**Background**

Owners of small milling machines, in model shops, repair shops and schools, need to drill holes on a circle, mill flats and hexagons, and cut arcs. We want to sell them a hand-cranked rotary table with a three-jaw chuck. It must work with its axis upright or level.

**Goals**

- Clamping face at least 90 mm across, with T-slots of 8 mm throat, for standard nuts if possible.
- Hold round work 3 to 65 mm across, and rings by bores of 30 to 60 mm. A 12 mm bar must pass right through.
- Turn without end. Angles read to 15 minutes or finer, with no more than 0.2° of free play.
- A quarter turn in ten turns of the crank or fewer.
- Cut arcs against 10 N m at the table with no more than 60 N at the hand. The cutter must not turn the table back.
- Hold a set angle against 10 N m, and take 500 N of drilling thrust, in both attitudes.

**Constraints**

- Bolts to the machine's T-slots with M8 bolts.
- Chuck mount as for plain 80 mm chucks (DIN 6350): register 56 mm, three M6 on a 67 mm circle, so that owners can fit other chucks.
- Morse 2 bore at the table's centre, for plugs and centres.
- Lying flat, no more than 140 mm high to the top of the jaws. Standing, the axis no more than 60 mm above the machine's table.
- No more than 6.5 kg with all accessories.
- Coolant, chips and cast-iron dust; serviced by the owner with ordinary tools.
- 1,500 a year, at a factory cost of 160 euros or less.
- We turn, mill, grind and cut gears ourselves. Regular suppliers cover castings, forgings, pressings, sheet metal, mouldings, heat treatment, finishing and catalogue parts.

**Design reasoning**

**What loads it**

Three cases size the unit. Cranking an arc puts 10 N m on the table through the drive. Holding an angle puts the same 10 N m on a lock. The third is drilling with the axis level: 500 N presses down on work that hangs out in front of the base, and tries to lever the table off its seat and the base off the machine.

**Two feet on one casting**

For the second attitude I can add an angle plate or machine a second foot on the base. Two 10 mm steel plates of about 137 x 100 weigh 2.1 kg, a third of the mass limit. So the base gets its own foot, 50.5 mm from the axis. The table is 100 mm across and clears the machine by 0.5 mm.

Each foot has two open slots, 10 mm wide, for M8 bolts. Standing, the jaw tops are 125 mm from the sole and the foot ends 39 mm from it, so drilling tips the unit with 500 N x 86 mm = 43 N m. The bolts sit 14 mm inside that edge and share about 3 kN, which two M8 bolts carry easily.

With its chuck on, the unit has its centre of mass about 43 mm from the sole, past the foot's end, and would fall on its face before it is bolted. So two steel toes, screwed to the foot on either side of the table, reach out to 55 mm. They sit 0.2 mm behind the foot's face. Unbolted, the unit leans on them, with the back plate's rim still 0.2 mm clear; bolted down, it leaves the drilling load to the casting.

Two 13 mm strips of aluminium are screwed under the sole. Without them a full Morse 2 shank would stand 10 mm below it, and the handwheel 9 mm.

**Thirty-six turns**

An index plate with a plunger is cheap, but cannot feed an arc. A worm and wheel can. Ten turns a quarter allows 40:1 at most; that gives 9° a turn, an awkward dial. At 36:1 a turn is 10°, a quarter is nine turns, and 60 dial lines read 10 minutes each.

The worm is single-start, module 1.25, on a 16 mm pitch diameter. Its lead angle is atan(1.25/16) = 4.5°, so the table cannot drive it while friction stays above 0.08. The wheel's pitch radius is 22.5 mm and the centres are 30.5 mm apart.

At 10 N m the worm takes 10/0.0225 = 444 N of thrust. With friction of 0.1, thread and collar need about 1 N m, and the journals' friction adds about 0.35 N m. A handle 21 mm from the axis would take 64 N; at 25 mm it takes 54 N. That needs a 60 mm handwheel, which reaches 9 mm below the sole. A 40 mm wheel would clear it, but with the same rim outside the handle its radius drops to 15 mm and the force rises to 90 N. I keep the larger wheel. The strips under the sole hold it 4 mm clear of the machine's table, but the handle passes only 5 mm above it, which could trap fingers. So the wheel hangs over the table's edge.

The wheel is a plain helical ring of CuSn12 bronze, hobbed without a throat, which keeps it cheap. The shaft is nitrided 42CrMo4.

**Taking out the play**

The worm shaft runs in a separate cast-iron housing. Its sleeve and screws have 0.25 mm of room all round, so the fitter eases it toward the wheel and tightens it. A collar and two jammed M12 x 1 lock nuts take the thrust both ways. Tooth backlash of 0.015, end float of 0.01 and two journals of 0.015 add up to 0.055 mm, or 0.14° at the wheel.

**A wide seat and a short spindle**

Ball bearings would add bought parts and bores for nothing that a hand-turned table needs; the cost limit decides for plain iron. The table's rim lies on a seat from 86 to 100 mm across. A 30 mm journal with 0.015 mm play centres it.

Drilling with the axis level, 500 N acts about 114 mm from the journal's middle: 57 N m. Levered over the rim at 50 mm, that pulls 1.1 kN on the retaining plate under the spindle. Even a single one of its four M3 screws could carry that, at about 230 MPa. A bronze washer, ground to suit, leaves 0.01 mm of float.

**Locking without lifting**

A screw straight against the table would push it sideways and tip it. Here an M6 screw pushes a slanted brass shoe against a 30° cone under the table. At 950 N it presses the table down with 950 x tan 30° = 550 N. About the seat's far edge that is 47 N m, twice the 22 N m that tips it. With friction of 0.13, shoe, seat and journal together hold about 10 N m.

**Table top**

The table is 17 mm thick, with four T-slots 8 mm wide. Their head room is 14.5 x 7 mm, for standard nuts, with 3.3 mm of floor below. A 15 mm table would be lower and lighter, but would leave only 1.3 mm of floor. There is room for the height and the mass.

A 20 mm recess centres the back plate. From its floor a Morse 2 bore runs through the spindle, 15.3 mm at its small end.

**Chuck**

A key turns one of three bevel pinions, which turns a scroll at 7:27. The scroll's 5 mm spiral moves three jaws. Its slope is 3° or less, so the grip stays when the key comes out. I estimate 10 kN in all at 20 N m on the key.

Rings need jaw steps that face outward, and large work needs steps that face inward, so there are two sets of jaws. The fitted set grips 2 to 27 mm and bores of 24 to 68 mm; a reverse set grips 26 to 74 mm. The back plate carries the 56 mm register and three tapped M6 holes, for chucks bolted from the front. Between them are three clearance holes, for chucks bolted from behind. Such a chuck covers the plate's middle, so the plate's own M5 screws stand outside it, 45 mm from the axis, on a rim 100 mm across. Standard T-nuts for these slots take M6 screws, whose 10 mm heads would touch the chuck, so the plate has M5 nuts of its own.

**Making 1,500 a year**

- Base and table are sand cast in grey iron, with draft, fillets and stock on the working faces. The base's rim and boss are machined in one set-up.
- Housing and chuck body are turned from continuously cast bar, which saves two patterns.
- Dial, handwheel and handle are turned from free-cutting steel.
- Strips and toes are cut from flat bar, milled and drilled.
- Scroll and pinions are 42CrMo4. The jaws are milled from 16MnCr5, case-hardened, and ground true in their own chuck.
- Standard screws, studs, the wheel's key, lock nuts, hook spanners and the oiler are bought.

The oiler feeds a ring groove in the table's seat. From there a hole leads down to the worm's journal.

**Order of assembly**

Screw strips and toes to the base. The toes have 0.25 mm of room on their screws, more than the 0.2 mm they sit back, so the fitter sets them with a 0.2 mm feeler gauge under a straightedge on the foot. Press the wheel on the spindle over its key and lower the table into the base. Fit washer and retaining plate from below. Wind in the worm, pass the housing over it, then set the nuts. Add dial, handwheel and handle, run the wheel in, and ease the housing into mesh. Fit shoe and lock screw, T-nuts and back plate. Build the chuck: scroll from behind, pinions from the side, then studs and cover. Wind in jaws 1, 2 and 3, grind them, and bolt the chuck on from the front.

**Check against the brief**

- Clamping face: met, 100 mm. Standard T-nuts: met.
- Round work, rings and 12 mm bar: met, at 2 to 74, 24 to 68 and 15.3 mm.
- Endless turning, reading and quarter turn: met, 10 minutes and nine turns.
- Free play: 0.14° by sum; to be tested.
- Hand force: 1.35/0.025 = 54 N by sum, but friction in the table's journal adds about 444 x 0.1 x 0.015 = 0.7 N m to the 10, which makes it 58 N. The seat's friction comes on top and must be worked out; past 60 N the handle needs a larger radius. To be tested. No turning back: to be tested with the grease used.
- Holding 10 N m: not shown. At 950 N the lock has nothing to spare, and with friction of 0.1, as an oiled seat may have, its screw must give 1.2 kN; to be tested. In the chuck, bars under about 20 mm will slip first.
- Drilling thrust: flat, met, as it falls inside the seat's edge. The strips reach only 30 mm to either side, so at the table's rim it also pulls on the bolts, with 500 x 20/30 = 330 N, which they carry easily. Level, met on the axis at the jaw tops by the sums above; longer work takes less. More than 20 mm off the axis it exceeds the lock's 10 N m and leans on the worm too. At the table's rim it makes 25 N m, which leaves 15 N m, or 670 N, to the wheel's teeth; their strength has yet to be calculated.
- M8 bolts: met.
- Chuck mount: met, for chucks bolted from the front or from behind.
- Morse 2: met. The bore is 50 mm long, and a 64 mm shank stands 10 mm below the sole; the 13 mm strips leave 3 mm under it.
- Height: met, 138 mm flat: 125 mm on 13 mm strips. Axis: met, 50.5 mm.
- Mass: about 6.0 kg by estimate, 6.2 kg with spanners and spare washers; to be weighed.
- Coolant, chips and dust: to be tested; there are no rubber seals.
- Ordinary tools: not met as modelled. The lock nuts need hook spanners, and a new thrust washer must be ground to suit. So the box must hold two hook spanners, and spare washers ground in 0.01 mm steps; these aren't in the model yet.
- Cost: not costed, so 160 euros isn't shown; castings, bought parts and machining times must be priced for 1,500 a year before release. Plain bearings, the unthroated wheel, bar stock and free-cutting steel serve it.

Other weak spots: lying flat, the T-slot used must be within about 75 mm of the machine table's edge, to keep fingers from being trapped under the handle. The new wheel touches the worm almost at a point; running in uses some 0.15 of the 0.25 mm adjustment. Work of more than about 0.5 kg in the chuck can still tip the standing unit until it is bolted. The key has no stop and can wind the jaws right out. These three hazards stay open: the handle should fold or come off, the toes should reach further, and the jaws need a stop or a line that marks their last safe opening.

design.py (build123d, millimetres) builds the pieces and their assembly, and ends with product, the parts list, where each made piece names the folder of its shop programs. Its other words: bodies: what moves as one, the first standing still; joins: how the copies of a body hold; joints: a tree, each at 0 in the pose drawn; after: joints that move first; holds_by: the pair that keeps a setting, or hand, or load; stops: copies that meet at the end of a range; couples: gears, screws, belts and cables; order: each copy with the way it comes from, and how far; show: about six seconds of the product at work; stands: false if it is held, hung or bolted down; mounted: what a wall, door or bench holds; comes_out: pulls right out; beside: lies by the product; carries: the load of its use; yearly: how many are made in a year; spec: the ratings, loads, sizes and flows of such a product. Part 1 of 2:

FILE: design.py
"""Horizontal/vertical rotary table, 100 mm, 36:1, with an 80 mm three-jaw scroll chuck."""
from math import acos, asin, atan, cos, degrees, hypot, pi, radians, sin, sqrt, tan

from build123d import *


RUN, PRESS, FLOAT = 0.04, 0.04, 0.05  # running play, interference, end float
CLOSE, END_PLAY = 0.015, 0.01  # play of the ground journals and registers; end float of spindle and worm, as the fitter sets it
SMALL_EDGE, EDGE, BIG_EDGE, RELIEF_W, RELIEF_DEEP = 0.3, 0.5, 1, 2, 0.7  # chamfers, and the relief behind a thread

# Base: a sole to lie on, and an upright foot on -x to stand on
BASE_H, SOLE_H, BASE_HALF = 40, 10, 68
FOOT_X, FOOT_T, SIDE_X = -50.5, 16.5, 52  # centre height 50.5 when it stands
WALL_R, DRAFT, STOCK, CAST_R = 52.5, 1.5, 2.5, 3
PAD_X, PAD_BLOCK, PAD_R = 54.5, [(37, -36), (62, -4), (62, 65), (19, 65), (19, 58), (0, 50)], 4
BOLT_SLOT_W, BOLT_SLOT_Y, FOOT_SLOT_Z = 10, 58.5, 25  # for M8 bolts, which stand 5 short of the sole's slot ends
STRIP_L, STRIP_W, STRIP_T, STRIP_PITCH, STRIP_SCREW_Y, STRIP_SCREW_L = 60, 25, 13, 36, 55.5, 20  # under the sole, to clear Morse shanks and the handwheel
TOE_X, TOE_Y, TOE_T, TOE_W, TOE_H, TOE_PITCH, TOE_SEAT, TOE_HEAD, TOE_TAP = -44.3, 52, 12, 24, 15, 12, 6, 8, 8  # they lengthen the foot, 0.2 back from its face, and land before the back plate's rim
CAVITY_D, BOSS_D, BOSS_H, KEEP_ROOM_D, KEEP_ROOM_H = 86, 42, 16, 40, 5.5
INDEX_AT, INDEX_FROM, INDEX_TO, INDEX_DEEP = 64, 52, 63, 0.3
LOCK_AT, LOCK_Z, LOCK_M, LOCK_SHANK, LOCK_AF, LOCK_HEAD = -57.5, 34, 6, 11.5, 10, 12
LOCK_SLOT_W, LOCK_SLOT_DEEP, LOCK_TAP, LOCK_PITCH = 1.5, 2, 11.5, 1
SHOE_D, SHOE_L, SHOE_HOLE, RIB_R, RIB_GAP = 4.8, 8, 5, 7.5, 0.5  # the lock's shoe, and the rib that guides it
OILER_D, OILER_L, OILER_AT, OILER_Z, OILER_FACE, OILER_DEEP = 6, 6, 30, 34, 45.5, 9.5  # in the far flank, measured along the worm and across it
OIL_RING_R, OIL_RING_DEEP, OIL_HOLE, OIL_POCKET_W, OIL_POCKET_DEEP = 46.5, 0.8, 2.5, 8, 0.4  # oil rises into a ring under the table, and runs down to the worm's journal

# Table, measured from its seat on the base
TABLE_D, TABLE_H, RINGS, RING_DEEP = 100, 17, (45, 65, 85), 1
THROAT, HEAD_ROOM, SLOT_FLOOR, SLOT_LIP, SLOT_END, SLOT_EDGE = 8, 14.5, 3.3, 10.3, 19, 0.8  # the head room of DIN 650, under a thinner lip
TABLE_TICKS, TABLE_TICK_L, TABLE_TICK_W = 72, (5.7, 3.8), 0.5
SKIRT_D, SKIRT_H, HUB_D, SEAT_D, JOURNAL_D = 73, 9, 41, 31, 30
CONE, CONE_TOP = 30, -3  # the lock bears on a cone in the skirt, and so draws the table onto its seat
CENTRE_D, CENTRE_DEEP, CENTRE_H = 20, 3, 2.5  # the recess that centres the back plate, and the plate's spigot
MT2_D, MT2_TAPER = 17.78, 0.05  # Morse 2 socket, from that recess right through the spindle
KEEP_D, KEEP_BORE, KEEP_T, KEEP_CIRCLE, KEEP_SCREWS, KEEP_SCREW_L, KEEP_TAP = 39, 15.6, 3.5, 24, 4, 10, 9  # the retaining plate
WASHER_BORE, WASHER_T = 30.2, 1.3  # ground to suit, so that it sets the end float

# Worm drive, measured along the worm from the middle of its thread
MODULE, WHEEL_TEETH, WHEEL_W, WORM_PD, WORM_L, BACKLASH = 1.25, 36, 9, 16, 18, 0.015  # backlash with the housing eased into mesh
WHEEL_PRESS, FEATHER_W, FEATHER_L, FEATHER_SUNK, KEYWAY_DEEP = 0.02, 4, 8, 2.5, 1.8  # parallel key DIN 6885 A
NECK_D, COLLAR_D, COLLAR_FROM, SLEEVE_FROM, SLEEVE_D, SLEEVE_BORE = 12, 17, 15.5, 19.5, 19, 13
NUT_M, NUT_PITCH, NUT_D, NUT_H, NUT_ROOM_D, NUT_ROOM_H = 12, 1, 22, 4, 23, 9.5  # two KM1 nuts under the dial take the thrust and set the end float
WORM_HOLE_DEEP, FLANGE_TAP = 50, 10
EASE = 0.25  # the housing shifts so far toward the wheel to take up backlash
WORM_AT, WORM_Z, SHAFT_D, SHAFT_END = 22.5, 21, 10, 135
FLANGE_W, FLANGE_T, FLANGE_R, FLANGE_PITCH, FLANGE_M, NOSE_D, NOSE_END, NOSE_INDEX = 33, 6, 3, 25, 4, 27, 68.5, 4.5
DIAL_D, DIAL_L, DIAL_HUB_D, DIAL_HUB_L, DIAL_GAP, DIAL_GROOVE_W, DIAL_GROOVE_D = 28, 14, 24, 7, 0.1, 1, 22
DIAL_TICKS, DIAL_TICK_L, DIAL_TICK_W = 60, (6, 3, 3, 4.5, 3, 3), 0.4
HAND_D, HAND_T, HAND_HUB_D, HAND_HUB_L, HAND_CONE = 60, 11, 24.5, 15, 3.5
SET_M, SET_L, HAND_SET_Z, FLAT_DEEP, FLAT_L = 4, 6, 6, 0.8, 8
SET_GROOVE_D, SET_GROOVE_W = 9, 5  # keeps the marks of the dial's screw off the shaft's fit
HANDLE_D, HANDLE_L, HANDLE_R, HANDLE_M, HANDLE_STUD = 7.5, 27, 25, 6, 10

# Back plate and chuck: plain chuck 80 of DIN 6350, register 56, three M6 on 67, screwed from the front into the plate
CHUCK_D, CHUCK_H, CHUCK_BORE, CHUCK_EDGE = 80, 43, 16, 0.8
REGISTER_D, SPIGOT_H, RECESS_H, BOLT_CIRCLE, BOLT_AT = 56, 3, 3.5, 67, 90
BOLT_M, BOLT_HOLE, BOLT_HEAD, BOLT_SINK = 6, 6.4, 10.5, 6.5
PLATE_H, PLATE_RIM, PLATE_D, PLATE_BORE = 10, 5, 100, 16  # the rim carries the plate's own screws, outside the chuck
TNUT_R, TNUT_M, TNUT_L, TNUT_HEAD, TNUT_H, TNUT_PLAY = 45, 5, 9, 4.5, 8.5, 0.4
PLATE_HOLES, PLATE_HOLE = (0, 90, 120, 180, 240, 270), 5.5  # for four-slot and three-slot tables
ROOM_D, CEILING, CHUCK_HUB_D, SCROLL_PLAY = 55, 32.3, 30, 0.15
COVER_T, COVER_CIRCLE, COVER_SLEEVE_D, NOTCH_W = 3, 24, 37, 7
COVER_M, COVER_TAP, COVER_HOLE, COVER_SINK = 3, 8, 3.4, 6.72  # for ISO 10642 screws
WAY_W, WAIST_W, WAY_FLOOR, TONGUE_Z, TONGUE_H = 11, 6, 29.5, 35, 5.5

# Scroll and pinions
PITCH, LAND_W, SPIRAL_R, SPIRAL_ARCS, SPIRAL_H, SCROLL_D = 5, 2.4, 15, 14, 2.6, 54.6
CROWN_TEETH, PINION_TEETH, BEVEL_ADDENDUM, BEVEL_PLAY = 27, 7, 0.85, 0.12  # module 2 at the rim; addendum and play in modules
BEVEL_FROM, BEVEL_TO, CROWN_ROOT_R, SCROLL_SEAT, PILOT_D, PILOT_ROOT_D, PILOT_END = 21, 28, 0.5, 25.5, 5, 7, 10.5
STUD_GROOVE_D, STUD_GROOVE_W, STUD_M, STUD_L, STUD_SUNK, DOG_D, DOG_L = 16, 3.7, 5, 8, 0.3, 3.5, 2.5
PINION_Z, PINION_AT, PINION_D, PINION_END, SQUARE, SOCKET_R, SOCKET_MOUTH = 16.5, 60, 21, 39.5, 8, 0.8, 13
SOCKET_L, SOCKET_DRILL, SOCKET_DEEP = 8.5, 8.2, 9.5

# Jaws, measured from the chuck's axis when shut, and from the tips of their teeth
JAW_Z, JAW_NOSE, JAW_TEETH, TOOTH_W, TOOTH_H, TREADS = 30, 1, 5, 2.45, 2.5, (16, 22, 28)
JAW_EDGE, STEP_RELIEF_D, STEP_RELIEF_UP = 0.4, 3, 0.3
JAW_HEEL, JAW_RISERS, JAW_RISER_R = 30.5, (10.5, 21.5), 18
REVERSE_HEEL, REVERSE_RISERS, REVERSE_RISER_R = 32.5, (13, 24.5), 32
JAW_STROKE = 12.5  # two teeth of each jaw carry: grips 2 to 27, and bores of 24 to 68; the reverse jaws 26 to 74

# Key
KEY_D, KEY_GRIP, KEY_NECK_D, KEY_NECK_END, KEY_L = 16, 40, 13, 67, 82
KEY_SQUARE, KEY_TIP_D, KEY_LEAD, KEY_ROOT_R = SQUARE - 0.15, 10, 1.3, 2
BAR_D, BAR_L, BAR_AT, BAR_MOUTH = 8, 130, 10, 13

TABLE_AT, CHUCK_AT, CRANK_AT, DIAL_AT, LOCK_TURN = 4, -113, 68, 270, -10
KEY_LIES, REVERSE_LIE = (-31, -156, 57), [(39, -97, -40), (72, -99, 141), (69, -57, -38)]

LEAD = pi * MODULE
WHEEL_R = MODULE * WHEEL_TEETH / 2
CENTRES = WHEEL_R + WORM_PD / 2
LEAD_ANGLE = degrees(atan(MODULE / WORM_PD))
WORM_D, WORM_ROOT = WORM_PD + 2 * MODULE, WORM_PD - 2.5 * MODULE
GROOVE_TIP = LEAD / 2 - 2.5 * MODULE * tan(radians(20))
GROOVE_Z = LEAD * (((WORM_AT + 90 - TABLE_AT) / 10 + (CRANK_AT + 90) / 360) % 1)  # a groove faces a tooth of the wheel
WHEEL_TOP, WHEEL_UNDER = WORM_Z + WHEEL_W / 2 - BASE_H, WORM_Z - WHEEL_W / 2 - BASE_H
SPINDLE_END = KEEP_ROOM_H - END_PLAY - WASHER_T - BASE_H
MT2_MOUTH = TABLE_H - CENTRE_DEEP
MT2_END = MT2_D - MT2_TAPER * (MT2_MOUTH - SPINDLE_END)
CONE_FOOT = EDGE - SKIRT_H
CONE_D, SHOE_R = SKIRT_D - 2 * (CONE_TOP - CONE_FOOT) * tan(radians(CONE)), SKIRT_D / 2 - (LOCK_Z - BASE_H - CONE_FOOT) * tan(radians(CONE))
RISER_ACROSS, DRAIN_AT = sqrt(OIL_RING_R ** 2 - OILER_AT ** 2), sqrt(OIL_RING_R ** 2 - CENTRES ** 2)
THREAD_END = NOSE_END + NUT_ROOM_H - EDGE
FLANGE_HOLE, WORM_HOLE = FLANGE_M + 2 * EASE, SLEEVE_D + 2 * EASE
TOE_SCREWS = [(TOE_X, side * TOE_Y + end * TOE_PITCH / 2, BASE_H) for side in (-1, 1) for end in (-1, 1)]
DIAL_FROM = NOSE_END + DIAL_GAP
HAND_FROM = DIAL_FROM + DIAL_L + DIAL_HUB_L
DIAL_SET_Z = DIAL_L + (DIAL_GROOVE_W + DIAL_HUB_L) / 2
PLATE_BOLT_AT = CHUCK_AT - TABLE_AT + BOLT_AT
TNUT_W, TNUT_NECK = HEAD_ROOM - 2 * TNUT_PLAY, THROAT - TNUT_PLAY
HUB_END = RECESS_H + COVER_T
COVER_D, COVER_BORE, COVER_H = ROOM_D - 0.2, CHUCK_HUB_D + 0.2, SCROLL_SEAT - SCROLL_PLAY - RECESS_H
NOTCH_Z = PINION_Z - RECESS_H - NOTCH_W / 2
JAW_W, JAW_WAIST, GROOVE_FROM = WAY_W - RUN, WAIST_W - 0.2, TONGUE_Z - JAW_Z
CROWN_CONE, PINION_CONE = atan(CROWN_TEETH / PINION_TEETH), atan(PINION_TEETH / CROWN_TEETH)
BEVEL_STEP = 2 * sin(CROWN_CONE) / CROWN_TEETH  # one module, as an angle at the apex
CROWN_TIP, PINION_TIP = CROWN_CONE + BEVEL_ADDENDUM * BEVEL_STEP, PINION_CONE + BEVEL_ADDENDUM * BEVEL_STEP
CROWN_ROOT = CROWN_CONE - 1.25 * BEVEL_STEP
BEVEL_ANGLE = asin(sin(radians(30)) / sin(CROWN_ROOT))  # the pressure angle that a 60 degree cutter leaves along the root
PINION_GAP_AT = 135  # under a corner of the square
UP = (Align.CENTER, Align.CENTER, Align.MIN)
OUTWARD, FLIP = Rot(0, 90, 0), Rot(180, 0, 0)


def polar(r, angle):
    return r * cos(radians(angle)), r * sin(radians(angle))


def chamfered(corners):
    """Turns each (x, y, size) among the (x, y) corners into a chamfer."""
    points = []
    for k, (x, y, *size) in enumerate(corners):
        for u, v, *_ in (corners[k - 1], corners[(k + 1) % len(corners)]) if size else ():
            share = size[0] / hypot(u - x, v - y)
            points.append((x + (u - x) * share, y + (v - y) * share))
        if not size:
            points.append((x, y))
    return points


def turned(corners):
    """A solid of revolution about z, from (diameter, z) and (diameter, z, chamfer) corners."""
    with BuildPart() as part:
        with BuildSketch(Plane.XZ):
            Polygon(*chamfered([(d / 2, *rest) for d, *rest in corners]), align=None)
        revolve(axis=Axis.Z)
    return part.part


def vee_ring(d, z, deep):
    """A 90 degree groove round z, in a face at that height."""
    return turned([(d - 2 * deep, z), (d, z - deep), (d + 2 * deep, z)])


def tick(length, width):
    """A 90 degree vee along z, opening toward +x, its mouth on the origin."""
    with BuildPart() as part:
        with BuildSketch():
            Polygon((-width / 2, 0), (width / 2, -width), (width / 2, width), align=None)
        extrude(amount=length)
    return part.part


def index_mark(length):
    """The line of a pointed cutter along x, in a face at z = 0."""
    cone = Cone(0, INDEX_DEEP, INDEX_DEEP, align=(Align.CENTER, Align.CENTER, Align.MAX), mode=Mode.PRIVATE)
    return OUTWARD * Rot(0, 0, 180) * tick(length, 2 * INDEX_DEEP) + cone + Pos(length, 0) * cone


WORM_AXIS = Rot(0, 0, WORM_AT) * Pos(0, CENTRES, WORM_Z) * OUTWARD  # z along the worm, x down
LOCK_AXIS = Rot(0, 0, LOCK_AT) * Pos(0, 0, LOCK_Z) * OUTWARD
FEATHER_SEAT = Pos(SEAT_D / 2 - FEATHER_SUNK, 0, WORM_Z - BASE_H) * OUTWARD
OILER_AXIS = Rot(0, 0, WORM_AT) * Pos(OILER_AT, OILER_FACE, OILER_Z) * Rot(-90, 0, 0)
OIL_RISER, OIL_DRAIN = (Rot(0, 0, WORM_AT) * Pos(*at, BASE_H) for at in ((OILER_AT, RISER_ACROSS), (DRAIN_AT, CENTRES)))


def make_casting():
    """The base as it leaves the sand, with stock on sole, top, foot, side, pad and boss."""
    top = BASE_H + STOCK
    with BuildPart() as cavity:
        with BuildSketch(Plane.XY.offset(top)) as mouth:
            Circle(CAVITY_D / 2)
            with Locations(polar(CAVITY_D / 2, LOCK_AT)):
                Circle(RIB_R, mode=Mode.SUBTRACT)
            fillet(mouth.vertices(), 2 * CAST_R)
        extrude(amount=SOLE_H - top, taper=DRAFT)
        add(turned([(0, SOLE_H), (BOSS_D, SOLE_H), (BOSS_D - 1, BOSS_H + STOCK), (0, BOSS_H + STOCK)]), mode=Mode.SUBTRACT)
        fillet(cavity.edges().group_by(Axis.Z)[0], CAST_R)
    with BuildPart() as part:
        with BuildSketch(Plane.XY.offset(SOLE_H)) as plan:
            Circle(WALL_R)
            Polygon(*PAD_BLOCK, align=None)
            with Locations((FOOT_X, 0)):
                Rectangle(2 * FOOT_T, 2.4 * BASE_HALF)
            step = Axis.X, PAD_BLOCK[3][0] - 1, PAD_BLOCK[3][0] + 1
            corners = plan.vertices()
            fillet(corners - corners.filter_by_position(*step), 2 * CAST_R)
            fillet(plan.vertices().filter_by_position(*step), PAD_R)
        extrude(amount=top - SOLE_H, taper=DRAFT)
        with Locations((0, 0, -STOCK)):
            Box(3 * BASE_HALF, 3 * BASE_HALF, SOLE_H + STOCK, align=UP)
        fillet(part.faces().filter_by(Plane.XY).sort_by(Axis.Z)[1].inner_wires()[0].edges(), CAST_R)
        with BuildSketch(Plane.XY.offset(-STOCK)) as outline:
            with Locations(((SIDE_X + FOOT_X) / 2, 0)):
                Rectangle(SIDE_X - FOOT_X + 2 * STOCK + 1, 2 * BASE_HALF + 1)
            split(bisect_by=Plane(WORM_AXIS).offset(PAD_X + STOCK + 0.5), keep=Keep.BOTTOM)
            fillet(outline.vertices(), 2 * CAST_R)
        extrude(amount=top + STOCK, taper=DRAFT, mode=Mode.INTERSECT)
        add(cavity.part, mode=Mode.SUBTRACT)
    return part.part


def make_base():
    with BuildPart() as part:
        add(make_casting())
        with Locations(((SIDE_X + FOOT_X) / 2, 0)):
            Box(SIDE_X - FOOT_X, 3 * BASE_HALF, BASE_H, align=UP, mode=Mode.INTERSECT)
        split(bisect_by=Plane(WORM_AXIS).offset(PAD_X), keep=Keep.BOTTOM)
        chamfer([edge for edge in part.edges().group_by(Axis.Z)[-1].filter_by(GeomType.LINE)
                 if min(abs(edge.center().X - FOOT_X), abs(edge.center().X - SIDE_X), abs(Plane(WORM_AXIS).to_local_coords(edge.center()).Z - PAD_X)) < FLOAT], BIG_EDGE)
        with Locations((0, 0, BOSS_H)):
            Cylinder(BOSS_D / 2 + 2, 2 * STOCK, align=UP, mode=Mode.SUBTRACT)
            CounterSinkHole(JOURNAL_D / 2, JOURNAL_D / 2 + EDGE, BOSS_H, 90)
        with Locations(-Plane.XY):
            Hole(KEEP_ROOM_D / 2, KEEP_ROOM_H)
        with Locations(-Plane.XY), GridLocations(STRIP_PITCH, 2 * STRIP_SCREW_Y, 2, 2):
            Hole(COVER_M / 2, KEEP_TAP)
        with Locations(TOE_SCREWS):
            Hole(FLANGE_M / 2, TOE_TAP)
        with Locations((0, 0, BASE_H)):  # the rib's face
            Hole(SKIRT_D / 2 + RIB_GAP, SKIRT_H + 1)
        for plane, across, deep in ((Plane.XY, 0, SOLE_H + CAST_R), (Plane.ZY.offset(-FOOT_X), FOOT_SLOT_Z, -FOOT_T - 1)):
            with BuildSketch(plane):  # open bolt slots
                with Locations((across, BASE_HALF), (across, -BASE_HALF)):
                    SlotCenterToCenter(2 * (BASE_HALF - BOLT_SLOT_Y), BOLT_SLOT_W, rotation=90)
            extrude(amount=deep, mode=Mode.SUBTRACT)
        with Locations(WORM_AXIS * Pos(0, 0, PAD_X)):
            Hole(WORM_HOLE / 2, WORM_HOLE_DEEP)
            with GridLocations(FLANGE_PITCH, FLANGE_PITCH, 2, 2):
                Hole(FLANGE_M / 2, FLANGE_TAP)
        with Locations(LOCK_AXIS * Pos(0, 0, WALL_R)):
            CounterBoreHole(SHOE_HOLE / 2, LOCK_M / 2, LOCK_TAP, WALL_R - SHOE_R)
        add(OILER_AXIS * turned([(0, 0), (OILER_D, 0), (OILER_D, -OILER_DEEP), (0, -OILER_DEEP - OILER_D / 2 / tan(radians(59)))]), mode=Mode.SUBTRACT)
        for at, bottom in ((OIL_RISER, OILER_Z - 1), (OIL_DRAIN, WORM_Z)):
            with Locations(at):
                Hole(OIL_HOLE / 2, BASE_H - bottom)
        add(vee_ring(2 * OIL_RING_R, BASE_H, OIL_RING_DEEP), mode=Mode.SUBTRACT)
        add(Rot(0, 0, INDEX_AT) * Pos(INDEX_FROM, 0, BASE_H) * index_mark(INDEX_TO - INDEX_FROM), mode=Mode.SUBTRACT)
    return part.part


def make_packing_strip():
    """Its upper face is on z = 0, under the sole's end on +y."""
    with BuildPart() as part:
        with Locations((0, BASE_HALF, -STRIP_T)):
            Box(STRIP_L, STRIP_W, STRIP_T, align=(Align.CENTER, Align.MAX, Align.MIN))
        with BuildSketch(Plane.XY):  # the sole's open bolt slot runs on through the strip
            with Locations((0, BASE_HALF)):
                SlotCenterToCenter(2 * (BASE_HALF - BOLT_SLOT_Y), BOLT_SLOT_W, rotation=90)
        extrude(amount=-2 * STRIP_T, mode=Mode.SUBTRACT)
        with Locations(Pos(0, STRIP_SCREW_Y, -STRIP_T) * FLIP), GridLocations(STRIP_PITCH, 0, 2, 1):
            CounterSinkHole(COVER_HOLE / 2, COVER_SINK / 2 + EDGE, STRIP_T, 90)
    return part.part


def make_toe():
    """It stands on z = 0."""
    with BuildPart() as part:
        Box(TOE_T, TOE_W, TOE_H, align=UP)
        with Locations((0, 0, TOE_H)), GridLocations(0, TOE_PITCH, 1, 2):
            CounterBoreHole(FLANGE_HOLE / 2, TOE_HEAD / 2, TOE_H - TOE_SEAT)
    return part.part


def make_table():
    with BuildPart() as part:
        add(turned([(MT2_D, MT2_MOUTH), (CENTRE_D, MT2_MOUTH), (CENTRE_D, TABLE_H, SMALL_EDGE), (TABLE_D, TABLE_H, EDGE), (TABLE_D, 0), (SKIRT_D, 0),
                    (SKIRT_D, CONE_TOP + EDGE), (CONE_D, CONE_TOP + EDGE), (CONE_D, CONE_TOP), (SKIRT_D, CONE_FOOT), (SKIRT_D, -SKIRT_H), (HUB_D, -SKIRT_H),
                    (HUB_D, WHEEL_TOP), (SEAT_D + WHEEL_PRESS, WHEEL_TOP), (SEAT_D + WHEEL_PRESS, WHEEL_UNDER + 1), (JOURNAL_D - CLOSE, WHEEL_UNDER),
                    (JOURNAL_D - CLOSE, SPINDLE_END, EDGE), (MT2_END, SPINDLE_END)]))
        for d in RINGS:
            add(vee_ring(d, TABLE_H, RING_DEEP), mode=Mode.SUBTRACT)
        section = [(0, SLOT_FLOOR), (HEAD_ROOM, SLOT_FLOOR), (HEAD_ROOM, SLOT_LIP), (THROAT, SLOT_LIP),
                   (THROAT, TABLE_H - SLOT_EDGE), (THROAT + 2 * SLOT_EDGE, TABLE_H), (0, TABLE_H)]
        with BuildPart(mode=Mode.PRIVATE) as slot:  # a T-slot with a round inner end
            with BuildSketch(Plane.YZ):
                Polygon(*[(width / 2, z) for width, z in section], align=None)
                mirror(about=Plane.YZ)
            extrude(amount=TABLE_D / 2)
            add(turned(section))
        with PolarLocations(SLOT_END, 4):
            add(slot.part, mode=Mode.SUBTRACT)
        for k, length in enumerate(TABLE_TICK_L):
            with PolarLocations(TABLE_D / 2, TABLE_TICKS // 2, k * 360 / TABLE_TICKS):
                add(tick(length, TABLE_TICK_W), mode=Mode.SUBTRACT)
        add(FEATHER_SEAT * make_wheel_key(), mode=Mode.SUBTRACT)
        with Locations(Pos(0, 0, SPINDLE_END) * FLIP), PolarLocations(KEEP_CIRCLE / 2, KEEP_SCREWS):
            Hole(COVER_M / 2, KEEP_TAP)
    return part.part


def make_worm_wheel():
    # a plain helical ring of bronze, as small tables have; it is run in on the hardened worm until the flanks bear
    base_r = WHEEL_R * cos(radians(20))

    def involute(r):
        return degrees(tan(acos(base_r / r)) - acos(base_r / r))

    radii = (base_r, WHEEL_R, WHEEL_R + MODULE)
    flank = [(r, degrees((LEAD / 2 - BACKLASH) / WHEEL_R) / 2 + involute(WHEEL_R) - involute(r)) for r in radii]
    root, step = (WHEEL_R - 1.25 * MODULE, flank[0][1]), 360 / WHEEL_TEETH
    twist = degrees(WHEEL_W * tan(radians(LEAD_ANGLE)) / WHEEL_R)
    with BuildSketch() as teeth:
        with BuildLine():
            for at in (k * step - twist / 2 for k in range(WHEEL_TEETH)):
                ThreePointArc([polar(r, at - a) for r, a in flank])
                Line([polar(flank[-1][0], at + side * flank[-1][1]) for side in (-1, 1)])
                ThreePointArc([polar(r, at + a) for r, a in flank])
                Polyline(*[polar(r, at + a) for r, a in (flank[0], root)], *[polar(r, at + step - a) for r, a in (root, flank[0])])
        make_face()
    with BuildPart() as part:
        add(Solid.extrude_linear_with_rotation(teeth.face(), (0, 0, 0), (0, 0, WHEEL_W), twist))
        with Locations((0, 0, WHEEL_W)):
            CounterSinkHole(SEAT_D / 2, SEAT_D / 2 + EDGE, WHEEL_W, 90)
        Box(SEAT_D / 2 + KEYWAY_DEEP, FEATHER_W, WHEEL_W, align=(Align.MIN, Align.CENTER, Align.MIN), mode=Mode.SUBTRACT)
    return part.part


def make_thrust_washer():
    with BuildPart() as part:
        Cylinder(KEEP_D / 2, WASHER_T, align=UP)
        Hole(WASHER_BORE / 2)
    return part.part


def make_retaining_plate():
    """Screwed tight on the spindle's end."""
    with BuildPart() as part:
        add(turned([(KEEP_BORE, 0), (KEEP_D, 0, EDGE), (KEEP_D, KEEP_T), (KEEP_BORE, KEEP_T)]))
        with Locations(-Plane.XY), PolarLocations(KEEP_CIRCLE / 2, KEEP_SCREWS):
            CounterSinkHole(COVER_HOLE / 2, COVER_SINK / 2, KEEP_T, 90)
    return part.part


def shaft_grooves():
    """The diameter and the two edges of the oil pocket, the thread relief and the groove under the dial's screw."""
    return [(d, at - width / 2, at + width / 2) for d, at, width in ((SLEEVE_BORE - 2 * OIL_POCKET_DEEP, DRAIN_AT, OIL_POCKET_W),
            (NUT_M - 2 * RELIEF_DEEP, NOSE_END - RELIEF_W / 2, RELIEF_W), (SET_GROOVE_D, DIAL_FROM + DIAL_SET_Z, SET_GROOVE_W))]


def make_worm_shaft():
    end, tip, root = WORM_L / 2, WORM_D / 2, WORM_ROOT / 2
    with BuildPart() as part:
        add(turned([(0, -end), (WORM_D, -end, BIG_EDGE), (WORM_D, end), (NECK_D, end), (NECK_D, COLLAR_FROM), (COLLAR_D, COLLAR_FROM),
                    (COLLAR_D, SLEEVE_FROM), (SLEEVE_BORE - CLOSE, SLEEVE_FROM), (SLEEVE_BORE - CLOSE, NOSE_END - RELIEF_W - 1), (NUT_M, NOSE_END - RELIEF_W),
                    (NUT_M, THREAD_END, RELIEF_DEEP), (SHAFT_D - RUN, THREAD_END), (SHAFT_D - RUN, SHAFT_END, BIG_EDGE), (0, SHAFT_END)]))
        for d, near, far in shaft_grooves():
            add(turned([(d, near), (COLLAR_D, near), (COLLAR_D, far), (d, far)]), mode=Mode.SUBTRACT)
        mouth = GROOVE_TIP / 2 + (tip + 0.5 - root) * tan(radians(20))
        with BuildPart(mode=Mode.PRIVATE) as turn:
            with BuildSketch(Plane.XZ):
                Polygon((root, -GROOVE_TIP / 2), (tip + 0.5, -mouth), (tip + 0.5, mouth), (root, GROOVE_TIP / 2), align=None)
            sweep(path=Edge.make_helix(LEAD, LEAD, root), is_frenet=True)
        for k in range(-4, 3):
            add(Pos(0, 0, GROOVE_Z + k * LEAD) * turn.part, mode=Mode.SUBTRACT)
        with Locations((SHAFT_D - FLAT_DEEP, 0, HAND_FROM + HAND_SET_Z)):
            Box(SHAFT_D, SHAFT_D, FLAT_L, mode=Mode.SUBTRACT)
    return part.part


def make_worm_housing():
    """Its flange sits on z = 0."""
    nose = NOSE_END - PAD_X
    with BuildPart() as part:
        with BuildSketch():
            RectangleRounded(FLANGE_W, FLANGE_W, FLANGE_R)
            with GridLocations(FLANGE_PITCH, FLANGE_PITCH, 2, 2):
                Circle(FLANGE_HOLE / 2, mode=Mode.SUBTRACT)
        extrude(amount=FLANGE_T)
        chamfer(part.faces().sort_by(Axis.Z)[-1].outer_wire().edges(), EDGE)
        Cylinder(NOSE_D / 2, nose, align=UP)
        with Locations((0, 0, SLEEVE_FROM - PAD_X)):
            Cylinder(SLEEVE_D / 2, PAD_X - SLEEVE_FROM, align=UP)
        chamfer(part.edges().group_by(Axis.Z)[0], EDGE)
        with Locations((0, 0, SLEEVE_FROM - PAD_X)), Locations(FLIP):
            CounterSinkHole(SLEEVE_BORE / 2, SLEEVE_BORE / 2 + SMALL_EDGE, NOSE_END, 90)
        with Locations(Pos(-SLEEVE_D / 2, 0, DRAIN_AT - PAD_X) * Rot(0, -90, 0)):
            Hole(OIL_HOLE / 2, SLEEVE_D / 2)
        for r, start, length in ((FLANGE_W / 2, 0, FLANGE_T), (NOSE_D / 2, nose - NOSE_INDEX, NOSE_INDEX)):  # the dial's index line
            add(Rot(0, 0, 180) * Pos(r, 0, start) * OUTWARD * Rot(0, 0, 180) * index_mark(length), mode=Mode.SUBTRACT)
    return part.part


def make_dial():
    end = DIAL_L + DIAL_HUB_L
    with BuildPart() as part:
        add(turned([(SHAFT_D, NUT_ROOM_H), (NUT_ROOM_D, NUT_ROOM_H), (NUT_ROOM_D, 0), (DIAL_D, 0), (DIAL_D, DIAL_L, EDGE), (DIAL_GROOVE_D, DIAL_L),
                    (DIAL_GROOVE_D, DIAL_L + DIAL_GROOVE_W), (DIAL_HUB_D, DIAL_L + DIAL_GROOVE_W), (DIAL_HUB_D, end, EDGE), (SHAFT_D, end)]))
        for k, length in enumerate(DIAL_TICK_L):
            with PolarLocations(DIAL_D / 2, DIAL_TICKS // len(DIAL_TICK_L), k * 360 / DIAL_TICKS):
                add(tick(length, DIAL_TICK_W), mode=Mode.SUBTRACT)
        with Locations(Pos(DIAL_HUB_D / 2, 0, DIAL_SET_Z) * OUTWARD):
            CounterSinkHole(SET_M / 2, SET_M / 2 + SMALL_EDGE, DIAL_HUB_D / 2, 90)
    return part.part


def make_handwheel():
    end = HAND_HUB_L + HAND_T
    with BuildPart() as part:  # the rim is knurled on the lathe and drawn plain
        add(turned([(SHAFT_D, 0), (HAND_HUB_D, 0, EDGE), (HAND_HUB_D, HAND_HUB_L, HAND_CONE), (HAND_D, HAND_HUB_L, BIG_EDGE),
                    (HAND_D, end, BIG_EDGE), (SHAFT_D, end)]))
        with Locations((-HANDLE_R, 0)):
            Hole(HANDLE_M / 2)
        with Locations(Pos(HAND_HUB_D / 2, 0, HAND_SET_Z) * OUTWARD):
            Hole(SET_M / 2, HAND_HUB_D / 2)
    return part.part


def make_handle():
    neck = HANDLE_M - 2 * RELIEF_DEEP
    return turned([(0, -HANDLE_STUD), (HANDLE_M, -HANDLE_STUD, EDGE), (HANDLE_M, -RELIEF_W), (neck, -RELIEF_W), (neck, 0),
                   (HANDLE_D, 0), (HANDLE_D, HANDLE_L, BIG_EDGE), (0, HANDLE_L)])


def make_lock_screw():
    """Its tip is on z = 0."""
    neck, end, over = LOCK_M - 2 * RELIEF_DEEP, LOCK_SHANK + LOCK_HEAD, LOCK_AF + 2 * BIG_EDGE
    with BuildPart() as part:
        with BuildSketch():
            RegularPolygon(LOCK_AF / 2, 6, major_radius=False)
        extrude(amount=end)
        add(turned([(0, 0), (LOCK_M, 0, EDGE), (LOCK_M, LOCK_SHANK - RELIEF_W), (neck, LOCK_SHANK - RELIEF_W), (neck, LOCK_SHANK),
                    (over, LOCK_SHANK, BIG_EDGE), (over, end, BIG_EDGE), (0, end)]), mode=Mode.INTERSECT)
        with Locations((0, 0, end)):
            Box(LOCK_SLOT_W, 2 * LOCK_AF, 2 * LOCK_SLOT_DEEP, mode=Mode.SUBTRACT)
    return part.part


def make_lock_shoe():
    """The middle of its slanted face is on the origin."""
    with BuildPart() as part:
        with Locations((0, 0, -SHOE_D)):
            Cylinder(SHOE_D / 2, SHOE_D + SHOE_L, align=UP)
        split(bisect_by=Plane.XY.rotated((0, -CONE, 0)))
    return part.part


def make_t_nut():
    """Its shoulders bear on z = 0."""
    with BuildPart() as part:
        with Locations((0, 0, -TNUT_HEAD)):
            Box(TNUT_L, TNUT_W, TNUT_HEAD, align=UP)
            Box(TNUT_L, TNUT_NECK, TNUT_H, align=UP)
        Hole(TNUT_M / 2)
    return part.part


def make_back_plate():
    top = PLATE_H + SPIGOT_H
    with BuildPart() as part:
        add(turned([(PLATE_BORE, -CENTRE_H), (CENTRE_D - CLOSE, -CENTRE_H, SMALL_EDGE), (CENTRE_D - CLOSE, 0), (PLATE_D, 0, EDGE),
                    (PLATE_D, PLATE_RIM, EDGE), (CHUCK_D, PLATE_RIM), (CHUCK_D, PLATE_H, EDGE),
                    (REGISTER_D - CLOSE, PLATE_H), (REGISTER_D - CLOSE, top, EDGE), (PLATE_BORE, top)]))
        with Locations([polar(TNUT_R, a) for a in PLATE_HOLES]):
            Hole(PLATE_HOLE / 2)
        with PolarLocations(BOLT_CIRCLE / 2, 3, PLATE_BOLT_AT):
            Hole(BOLT_M / 2)
        with Locations(-Plane.XY), PolarLocations(BOLT_CIRCLE / 2, 3, 60 - PLATE_BOLT_AT):  # for chucks bolted from behind
            CounterBoreHole(BOLT_HOLE / 2, BOLT_HEAD / 2, BOLT_SINK)
    return part.part


def make_chuck_body():
    r = CHUCK_D / 2
    with BuildPart() as part:
        add(turned([(CHUCK_BORE, HUB_END), (CHUCK_HUB_D - RUN, HUB_END, EDGE), (CHUCK_HUB_D - RUN, CEILING), (ROOM_D, CEILING), (ROOM_D, RECESS_H),
                    (REGISTER_D, RECESS_H), (REGISTER_D, 0, EDGE), (CHUCK_D, 0, CHUCK_EDGE), (CHUCK_D, CHUCK_H, CHUCK_EDGE), (CHUCK_BORE, CHUCK_H)]))
        with BuildPart(mode=Mode.PRIVATE) as way:  # a guideway with its two tongues
            with BuildSketch(Plane.YZ):
                with Locations((0, WAY_FLOOR)):
                    Rectangle(WAY_W, CHUCK_H, align=(Align.CENTER, Align.MIN))
                with Locations((0, TONGUE_Z + TONGUE_H / 2)), GridLocations(2 * WAIST_W, 0, 2, 1):
                    Rectangle(WAIST_W, TONGUE_H - RUN, mode=Mode.SUBTRACT)
                with Locations((0, CHUCK_H)), GridLocations(WAY_W, 0, 2, 1):
                    RegularPolygon(EDGE, 4)
            extrude(amount=r)
        with PolarLocations(0, 3):
            add(way.part, mode=Mode.SUBTRACT)
        with Locations((0, 0, CHUCK_H)), PolarLocations(BOLT_CIRCLE / 2, 3, BOLT_AT):
            CounterBoreHole(BOLT_HOLE / 2, BOLT_HEAD / 2, BOLT_SINK)
            CounterSinkHole(BOLT_HEAD / 2, BOLT_HEAD / 2 + SMALL_EDGE, BOLT_SINK / 2, 90)
        with PolarLocations(r, 3, PINION_AT), Locations(Pos(0, 0, PINION_Z) * OUTWARD):
            CounterBoreHole(PILOT_D / 2, PINION_D / 2, r - BEVEL_FROM, r - CHUCK_BORE / 2 + 2)
        with PolarLocations(BOLT_CIRCLE / 2, 3, PINION_AT):
            Hole(STUD_M / 2, PINION_Z)
        with Locations((0, 0, HUB_END)), PolarLocations(COVER_CIRCLE / 2, 3):
            Hole(COVER_M / 2, COVER_TAP)
    return part.part


def spiral(offset, first=0, last=SPIRAL_ARCS):
    """Start, middle, end and radius of each 60 degree arc of the scroll's spiral, offset from the middle of its land."""
    for k in range(first, last):
        centre, r = Vector(polar(PITCH / 6, 60 * k + 120)), SPIRAL_R + offset + PITCH * (k + 0.5) / 6
        yield *(centre + Vector(polar(r, 60 * k + a)) for a in (0, 30, 60)), r


def scroll_blank():
    """(diameter, z) corners, from the apex of the bevel teeth."""
    top, seat = CEILING - FLOAT - PINION_Z, SCROLL_SEAT - PINION_Z
    return [(CHUCK_HUB_D, top), (CHUCK_HUB_D, seat), (2 * BEVEL_FROM, seat), (2 * BEVEL_FROM, BEVEL_FROM / tan(CROWN_TIP)),
            (SCROLL_D, SCROLL_D / 2 / tan(CROWN_TIP)), (SCROLL_D, top)]


def make_scroll():
    root = Plane((0, 0, 0), x_dir=(-cos(CROWN_ROOT), 0, sin(CROWN_ROOT)), z_dir=(sin(CROWN_ROOT), 0, cos(CROWN_ROOT)))
    with BuildPart() as gap:
        with BuildSketch(root) as vee:
            Polygon((0, 0), (-6, 6 * tan(BEVEL_ANGLE)), (-6, -6 * tan(BEVEL_ANGLE)), align=None)
            fillet(vee.vertices().sort_by(Axis.X)[-1], CROWN_ROOT_R)
        extrude(amount=SCROLL_D, dir=root.z_dir)
        split(bisect_by=Plane.YZ.offset(BEVEL_FROM - 1))
    with BuildPart() as part:
        add(turned(scroll_blank()))
        with BuildSketch(Plane.XY.offset(scroll_blank()[0][1])):
            Circle(SCROLL_D)
            with BuildLine():
                inner, outer = list(spiral(-LAND_W / 2)), list(spiral(LAND_W / 2))
                for arc in inner + outer:
                    ThreePointArc(*arc[:3])
                Line(inner[0][0], outer[0][0])
                Line(inner[-1][2], outer[-1][2])
            make_face(mode=Mode.SUBTRACT)
        extrude(amount=-SPIRAL_H, mode=Mode.SUBTRACT)
        with PolarLocations(0, CROWN_TEETH):
            add(gap.part, mode=Mode.SUBTRACT)
    return part.part


def pinion_blank():
    """(diameter, z) corners, from the apex of the bevel teeth."""
    pilot, journal = PILOT_D - 2 * FLOAT, PINION_D - 2 * RUN
    near, far = (BOLT_CIRCLE - STUD_GROOVE_W) / 2, (BOLT_CIRCLE + STUD_GROOVE_W) / 2
    return [(0, PILOT_END), (pilot, PILOT_END, EDGE), (pilot, CHUCK_HUB_D / 2), (PILOT_ROOT_D, BEVEL_FROM), (2 * BEVEL_FROM * tan(PINION_TIP), BEVEL_FROM),
            (2 * BEVEL_TO * tan(PINION_TIP), BEVEL_TO), (journal, BEVEL_TO), (journal, near), (STUD_GROOVE_D, near),
            (STUD_GROOVE_D, far), (journal, far), (journal, PINION_END - 1), (SOCKET_MOUTH + 2, PINION_END), (0, PINION_END)]


def pinion_gap(z):
    """One gap of the pinion in the plane z: the arcs of a spherical involute flank, the round root, and the other flank."""
    base = asin(sin(PINION_CONE) * cos(BEVEL_ANGLE))

    def involute(cone):
        return acos(cos(cone) / cos(base)) / sin(base) - acos(tan(base) / tan(cone))

    half = (pi / 2 + BEVEL_PLAY) / PINION_TEETH - involute(PINION_CONE)
    flank = [(z * tan(cone), degrees(half + involute(cone))) for cone in (PINION_TIP + BEVEL_STEP / 20, PINION_CONE, base)]
    first = Edge.make_three_point_arc(*[(*polar(r, a), z) for r, a in flank])
    last = Edge.make_three_point_arc(*[(*polar(r, -a), z) for r, a in flank[::-1]])
    return first, Edge.make_tangent_arc(first @ 1, first % 1, last @ 0), last


def make_pinion():
    with BuildPart() as gap:
        for z in (BEVEL_FROM - 1, BEVEL_TO):
            arcs = pinion_gap(z)
            add(Face(Wire([*arcs, *Wire.make_polygon([arcs[2] @ 1, (z / 2, 0, z), arcs[0] @ 0], close=False).edges()])))
        loft()
    floor = PINION_END - SOCKET_DEEP
    with BuildPart() as part:
        add(turned(pinion_blank()))
        with PolarLocations(0, PINION_TEETH, PINION_GAP_AT):
            add(gap.part, mode=Mode.SUBTRACT)
        add(turned([(0, floor - SOCKET_DRILL / 2 / tan(radians(70))), (SOCKET_DRILL, floor), (0, floor)]), mode=Mode.SUBTRACT)
        with Locations((0, 0, PINION_END)):
            CounterSinkHole(SOCKET_DRILL / 2, SOCKET_MOUTH / 2, SOCKET_DEEP, 120)
        with BuildSketch(Plane.XY.offset(PINION_END)):
            RectangleRounded(SQUARE, SQUARE, SOCKET_R)
        extrude(amount=-SOCKET_L, mode=Mode.SUBTRACT)
    return part.part


def make_cover():
    """Its sleeve keeps the scroll from dropping out of the jaws' teeth."""
    with BuildPart() as part:
        add(turned([(CHUCK_BORE, 0), (COVER_D, 0), (COVER_D, COVER_T), (COVER_SLEEVE_D, COVER_T), (COVER_SLEEVE_D, COVER_H),
                    (COVER_BORE, COVER_H), (COVER_BORE, COVER_T), (CHUCK_BORE, COVER_T)]))
        with Locations((0, 0, NOTCH_Z)), PolarLocations(COVER_SLEEVE_D / 2, 3, PINION_AT):
            Box(2 * NOTCH_W, NOTCH_W, COVER_H, align=UP, mode=Mode.SUBTRACT)
        with Locations(-Plane.XY), PolarLocations(COVER_CIRCLE / 2, 3):
            CounterSinkHole(COVER_HOLE / 2, COVER_SINK / 2, COVER_T, 90)
    return part.part


def jaw_outline(heel, stock=0):
    """The plan of a jaw, its nose bevelled to 120 degrees; stock is left on the nose and the sides."""
    nose, half, slope = JAW_NOSE - stock, JAW_W / 2 + stock, tan(radians(60))
    side = [(nose, nose * slope - FLOAT), ((half + FLOAT) / slope, half), (heel, half)]
    return [(x, -y) for x, y in side] + side[::-1]


def jaw_teeth(number):
    """For each tooth, the (x, y, radius) of its hollow and its round flank; each jaw's teeth lie a third of a pitch further out."""
    for k in range(JAW_TEETH):
        x = SPIRAL_R + PITCH * (k - 2.5 + (number - 1) / 3)
        yield [(x + side * TOOTH_W / 2 - r, PITCH / 2 / pi, r) for side, r in ((-1, SCROLL_D / 2), (1, CHUCK_HUB_D / 2))]


def jaw_steps(reverse):
    """The heel, the radius of the risers, and for each step the x of its riser and of its relief, and the z of its tread."""
    if reverse:
        return REVERSE_HEEL, REVERSE_RISER_R, [(x, x - 0.5, z) for x, z in zip(REVERSE_RISERS, TREADS)]
    return JAW_HEEL, JAW_RISER_R, [(x, x - 0.2, z) for x, z in zip(JAW_RISERS[::-1], TREADS)]


def make_jaw(number, reverse=False):
    heel, radius, steps = jaw_steps(reverse)
    with BuildPart() as part:
        with BuildSketch(Plane.XY.offset(TOOTH_H)) as plan:
            Polygon(*jaw_outline(heel), align=None)
        extrude(amount=TREADS[-1] - TOOTH_H)
        for x, _, z in steps:
            with BuildSketch(Plane.XY.offset(z)):
                add(plan.sketch_local)
                with Locations((x - radius, 0)):
                    Circle(radius, mode=Mode.INTERSECT if reverse else Mode.SUBTRACT)
            extrude(amount=TREADS[-1], mode=Mode.SUBTRACT)
        treads = part.faces().filter_by(Plane.XY).sort_by(Axis.Z)[1:]
        chamfer([edge for tread in treads for edge in tread.edges()
                 if not any(abs(edge.center().X - x) < EDGE and abs(edge.center().Z - z) < EDGE for x, _, z in steps)], JAW_EDGE)
        for hollow, rounded in jaw_teeth(number):
            with BuildSketch():
                add(plan.sketch_local)
                for (x, y, r), mode in ((rounded, Mode.INTERSECT), (hollow, Mode.SUBTRACT)):
                    with Locations((x, y)):
                        Circle(r, mode=mode)
            extrude(amount=TOOTH_H)
        with Locations((0, 0, GROOVE_FROM)), GridLocations(0, JAW_WAIST + WAY_W, 1, 2):
            Box(3 * heel, WAY_W, TONGUE_H, align=UP, mode=Mode.SUBTRACT)
        with Locations(Plane.XZ), Locations([(x, z + STEP_RELIEF_UP) for _, x, z in steps]):
            Hole(STEP_RELIEF_D / 2)
    return part.part


def make_key_shank():
    with BuildPart() as part:
        add(turned([(0, 0), (KEY_D, 0, BIG_EDGE), (KEY_D, KEY_GRIP), (KEY_NECK_D, KEY_GRIP + (KEY_D - KEY_NECK_D) / 2), (KEY_NECK_D, KEY_NECK_END, EDGE),
                    (KEY_TIP_D, KEY_NECK_END), (KEY_TIP_D, KEY_L, KEY_LEAD), (0, KEY_L)]))
        with BuildPart(mode=Mode.PRIVATE) as flat:
            Box(KEY_D, KEY_D, KEY_L, align=(Align.MIN, Align.CENTER, Align.MIN))
            fillet(flat.edges().filter_by(Axis.Y), KEY_ROOT_R)
        with Locations((0, 0, KEY_NECK_END)), PolarLocations(KEY_SQUARE / 2, 4):
            add(flat.part, mode=Mode.SUBTRACT)
        with Locations((0, 0, BAR_AT)), PolarLocations(KEY_D / 2, 2), Locations(OUTWARD):
            CounterSinkHole(BAR_D / 2, BAR_MOUTH / 2, KEY_D / 2, 90)
    return part.part


def make_key_bar():
    return turned([(0, -BAR_L / 2), (BAR_D + PRESS, -BAR_L / 2, BIG_EDGE), (BAR_D + PRESS, BAR_L / 2, BIG_EDGE), (0, BAR_L / 2)])


def make_screw(d, length, head, socket):
    """ISO 4762 cap screw; with no head, an ISO 4026 set screw."""
    top = d if head else 0
    with BuildPart() as part:
        with Locations((0, 0, -length)):
            Cylinder(d / 2, length, align=UP)
        if head:
            Cylinder(head / 2, d, align=UP)
        rims = part.edges().filter_by(GeomType.CIRCLE).sort_by(Axis.Z)
        chamfer([rims[0], rims[-1]], d / 10)
        with BuildSketch(Plane.XY.offset(top)):
            RegularPolygon(socket / 2, 6, major_radius=False)
        extrude(amount=-0.55 * d, mode=Mode.SUBTRACT)
    return part.part


def make_sunk_screw(length):
    """ISO 10642 M3."""
    with BuildPart() as part:
        add(turned([(0, 0), (COVER_SINK, 0), (COVER_M, (COVER_M - COVER_SINK) / 2), (COVER_M, -length, 0.3), (0, -length)]))
        with BuildSketch():
            RegularPolygon(1, 6, major_radius=False)
        extrude(amount=-1.3, mode=Mode.SUBTRACT)
    return part.part


def make_stud():
    """ISO 4028 set screw with a dog point."""
    with BuildPart() as part:
        add(make_screw(STUD_M, STUD_L - DOG_L, 0, 2.5))
        with Locations((0, 0, -STUD_L)):
            Cylinder(DOG_D / 2, DOG_L, align=UP)
    return part.part


def make_wheel_key():
    with BuildPart() as part:
        with BuildSketch():
            SlotOverall(FEATHER_L, FEATHER_W)
        extrude(amount=FEATHER_W)
    return part.part


def make_thrust_nut():
    """DIN 981 KM1, with four slots for a hook spanner."""
    with BuildPart() as part:
        add(turned([(NUT_M, 0), (NUT_D, 0), (NUT_D, NUT_H - 1.5), (NUT_D - 5, NUT_H), (NUT_M, NUT_H)]))
        with PolarLocations(NUT_D / 2, 4):
            Box(4, 3, NUT_H, align=UP, mode=Mode.SUBTRACT)
    return part.part


def make_oiler():
    """A flush ball oiler, its face on z = 0; ball and spring are left out."""
    return turned([(0, -1), (2, -1), (4, 0), (OILER_D, 0), (OILER_D, -OILER_L, SMALL_EDGE), (OILER_D - 1.5, -OILER_L), (OILER_D - 1.5, -2), (0, -2)])

BENCH = Pos(0, 0, STRIP_T)
WORM, LOCK = BENCH * WORM_AXIS, BENCH * LOCK_AXIS
TABLE = BENCH * Pos(0, 0, BASE_H) * Rot(0, 0, TABLE_AT)
CHUCK = BENCH * Pos(0, 0, BASE_H + TABLE_H + PLATE_H) * Rot(0, 0, CHUCK_AT)
CRANK = WORM * Rot(0, 0, CRANK_AT)
DIAL = WORM * Pos(0, 0, DIAL_FROM) * Rot(0, 0, DIAL_AT)
JAWS = [CHUCK * Rot(0, 0, 120 * k) * Pos(0, 0, JAW_Z) for k in range(3)]
PINIONS = [CHUCK * Rot(0, 0, PINION_AT + 120 * k) * Pos(0, 0, PINION_Z) * OUTWARD * Rot(0, 0, 45) for k in range(3)]
KEY_PLACE, *REVERSE = [Location((x, y, 0), angle) for x, y, angle in (KEY_LIES, *REVERSE_LIE)]
KEY = KEY_PLACE * Pos(0, 0, KEY_D / 2) * Rot(90, 90, 0) * Rot(0, 0, degrees(asin((KEY_D - BAR_D) / BAR_L)))

if __name__ == "__main__":
    pinion, t_nut, stud, cover_screw = make_pinion(), make_t_nut(), make_stud(), make_sunk_screw(8)
    flange_screw, plate_screw, chuck_screw = make_screw(4, 12, 7, 3), make_screw(5, 16, 8.5, 4), make_screw(6, 45, 10, 5)
    set_screw, retaining_screw, thrust_nut = make_screw(SET_M, SET_L, 0, 2), make_sunk_screw(KEEP_SCREW_L), make_thrust_nut()
    strip, strip_screw, toe, toe_screw = make_packing_strip(), make_sunk_screw(STRIP_SCREW_L), make_toe(), make_screw(4, 12, 7, 3)
    assembly = Compound(children=[
        BENCH * make_base(),  # Base-1
        TABLE * make_table(),  # Table-1
        TABLE * Pos(0, 0, WHEEL_UNDER) * make_worm_wheel(),  # Worm wheel-1
        TABLE * FEATHER_SEAT * make_wheel_key(),  # Wheel key-1
        TABLE * Pos(0, 0, SPINDLE_END) * make_thrust_washer(),  # Thrust washer-1
        TABLE * Pos(0, 0, SPINDLE_END - KEEP_T) * make_retaining_plate(),  # Retaining plate-1
        *[TABLE * at * Pos(0, 0, SPINDLE_END - KEEP_T) * FLIP * retaining_screw for at in PolarLocations(KEEP_CIRCLE / 2, KEEP_SCREWS)],  # Retaining screw
        BENCH * OILER_AXIS * make_oiler(),  # Oiler-1
        *[BENCH * Rot(0, 0, a) * strip for a in (0, 180)],  # Packing strip
        *[BENCH * at * Pos(0, 0, EDGE - STRIP_T) * FLIP * strip_screw for at in GridLocations(STRIP_PITCH, 2 * STRIP_SCREW_Y, 2, 2)],  # Strip screw
        *[BENCH * Pos(TOE_X, side * TOE_Y, BASE_H) * toe for side in (-1, 1)],  # Toe
        *[BENCH * Pos(*at) * Pos(0, 0, TOE_SEAT) * toe_screw for at in TOE_SCREWS],  # Toe screw
        CRANK * make_worm_shaft(),  # Worm shaft-1
        WORM * Pos(0, 0, PAD_X) * make_worm_housing(),  # Worm housing-1
        *[WORM * at * Pos(0, 0, PAD_X + FLANGE_T) * flange_screw for at in GridLocations(FLANGE_PITCH, FLANGE_PITCH, 2, 2)],  # Flange screw
        *[CRANK * Pos(0, 0, NOSE_END + END_PLAY + k * NUT_H) * thrust_nut for k in range(2)],  # Thrust nut
        DIAL * make_dial(),  # Dial-1
        DIAL * Pos(SET_GROOVE_D / 2 + SET_L, 0, DIAL_SET_Z) * OUTWARD * set_screw,  # Set screw-1
        CRANK * Pos(0, 0, HAND_FROM) * make_handwheel(),  # Handwheel-1
        CRANK * Pos(SHAFT_D / 2 - FLAT_DEEP + SET_L, 0, HAND_FROM + HAND_SET_Z) * OUTWARD * set_screw,  # Set screw-2
        CRANK * Pos(-HANDLE_R, 0, HAND_FROM + HAND_HUB_L + HAND_T) * make_handle(),  # Handle-1
        LOCK * Pos(0, 0, SHOE_R) * make_lock_shoe(),  # Lock shoe-1
        LOCK * Pos(0, 0, SHOE_R + SHOE_L) * Rot(0, 0, LOCK_TURN) * make_lock_screw(),  # Lock screw-1
        *[TABLE * at * Pos(0, 0, SLOT_LIP) * t_nut for at in PolarLocations(TNUT_R, 4)],  # T-nut
        TABLE * Pos(0, 0, TABLE_H) * make_back_plate(),  # Back plate-1
        *[TABLE * at * Pos(0, 0, TABLE_H + PLATE_RIM) * plate_screw for at in PolarLocations(TNUT_R, 4)],  # Plate screw
        CHUCK * make_chuck_body(),  # Chuck body-1
        CHUCK * Pos(0, 0, PINION_Z) * make_scroll(),  # Scroll-1
        *[at * pinion for at in PINIONS],  # Pinion
        *[CHUCK * at * Pos(0, 0, STUD_SUNK) * FLIP * stud for at in PolarLocations(BOLT_CIRCLE / 2, 3, PINION_AT)],  # Retaining stud
        CHUCK * Pos(0, 0, RECESS_H) * make_cover(),  # Cover-1
        *[CHUCK * at * Pos(0, 0, RECESS_H) * FLIP * cover_screw for at in PolarLocations(COVER_CIRCLE / 2, 3)],  # Cover screw
        JAWS[0] * make_jaw(1),  # Jaw 1-1
        JAWS[1] * make_jaw(2),  # Jaw 2-1
        JAWS[2] * make_jaw(3),  # Jaw 3-1
        *[CHUCK * at * Pos(0, 0, CHUCK_H - BOLT_SINK) * chuck_screw for at in PolarLocations(BOLT_CIRCLE / 2, 3, BOLT_AT)],  # Chuck screw
        REVERSE[0] * Pos(0, 0, JAW_W / 2) * Rot(90, 0, 0) * make_jaw(1, True),  # Reverse jaw 1-1
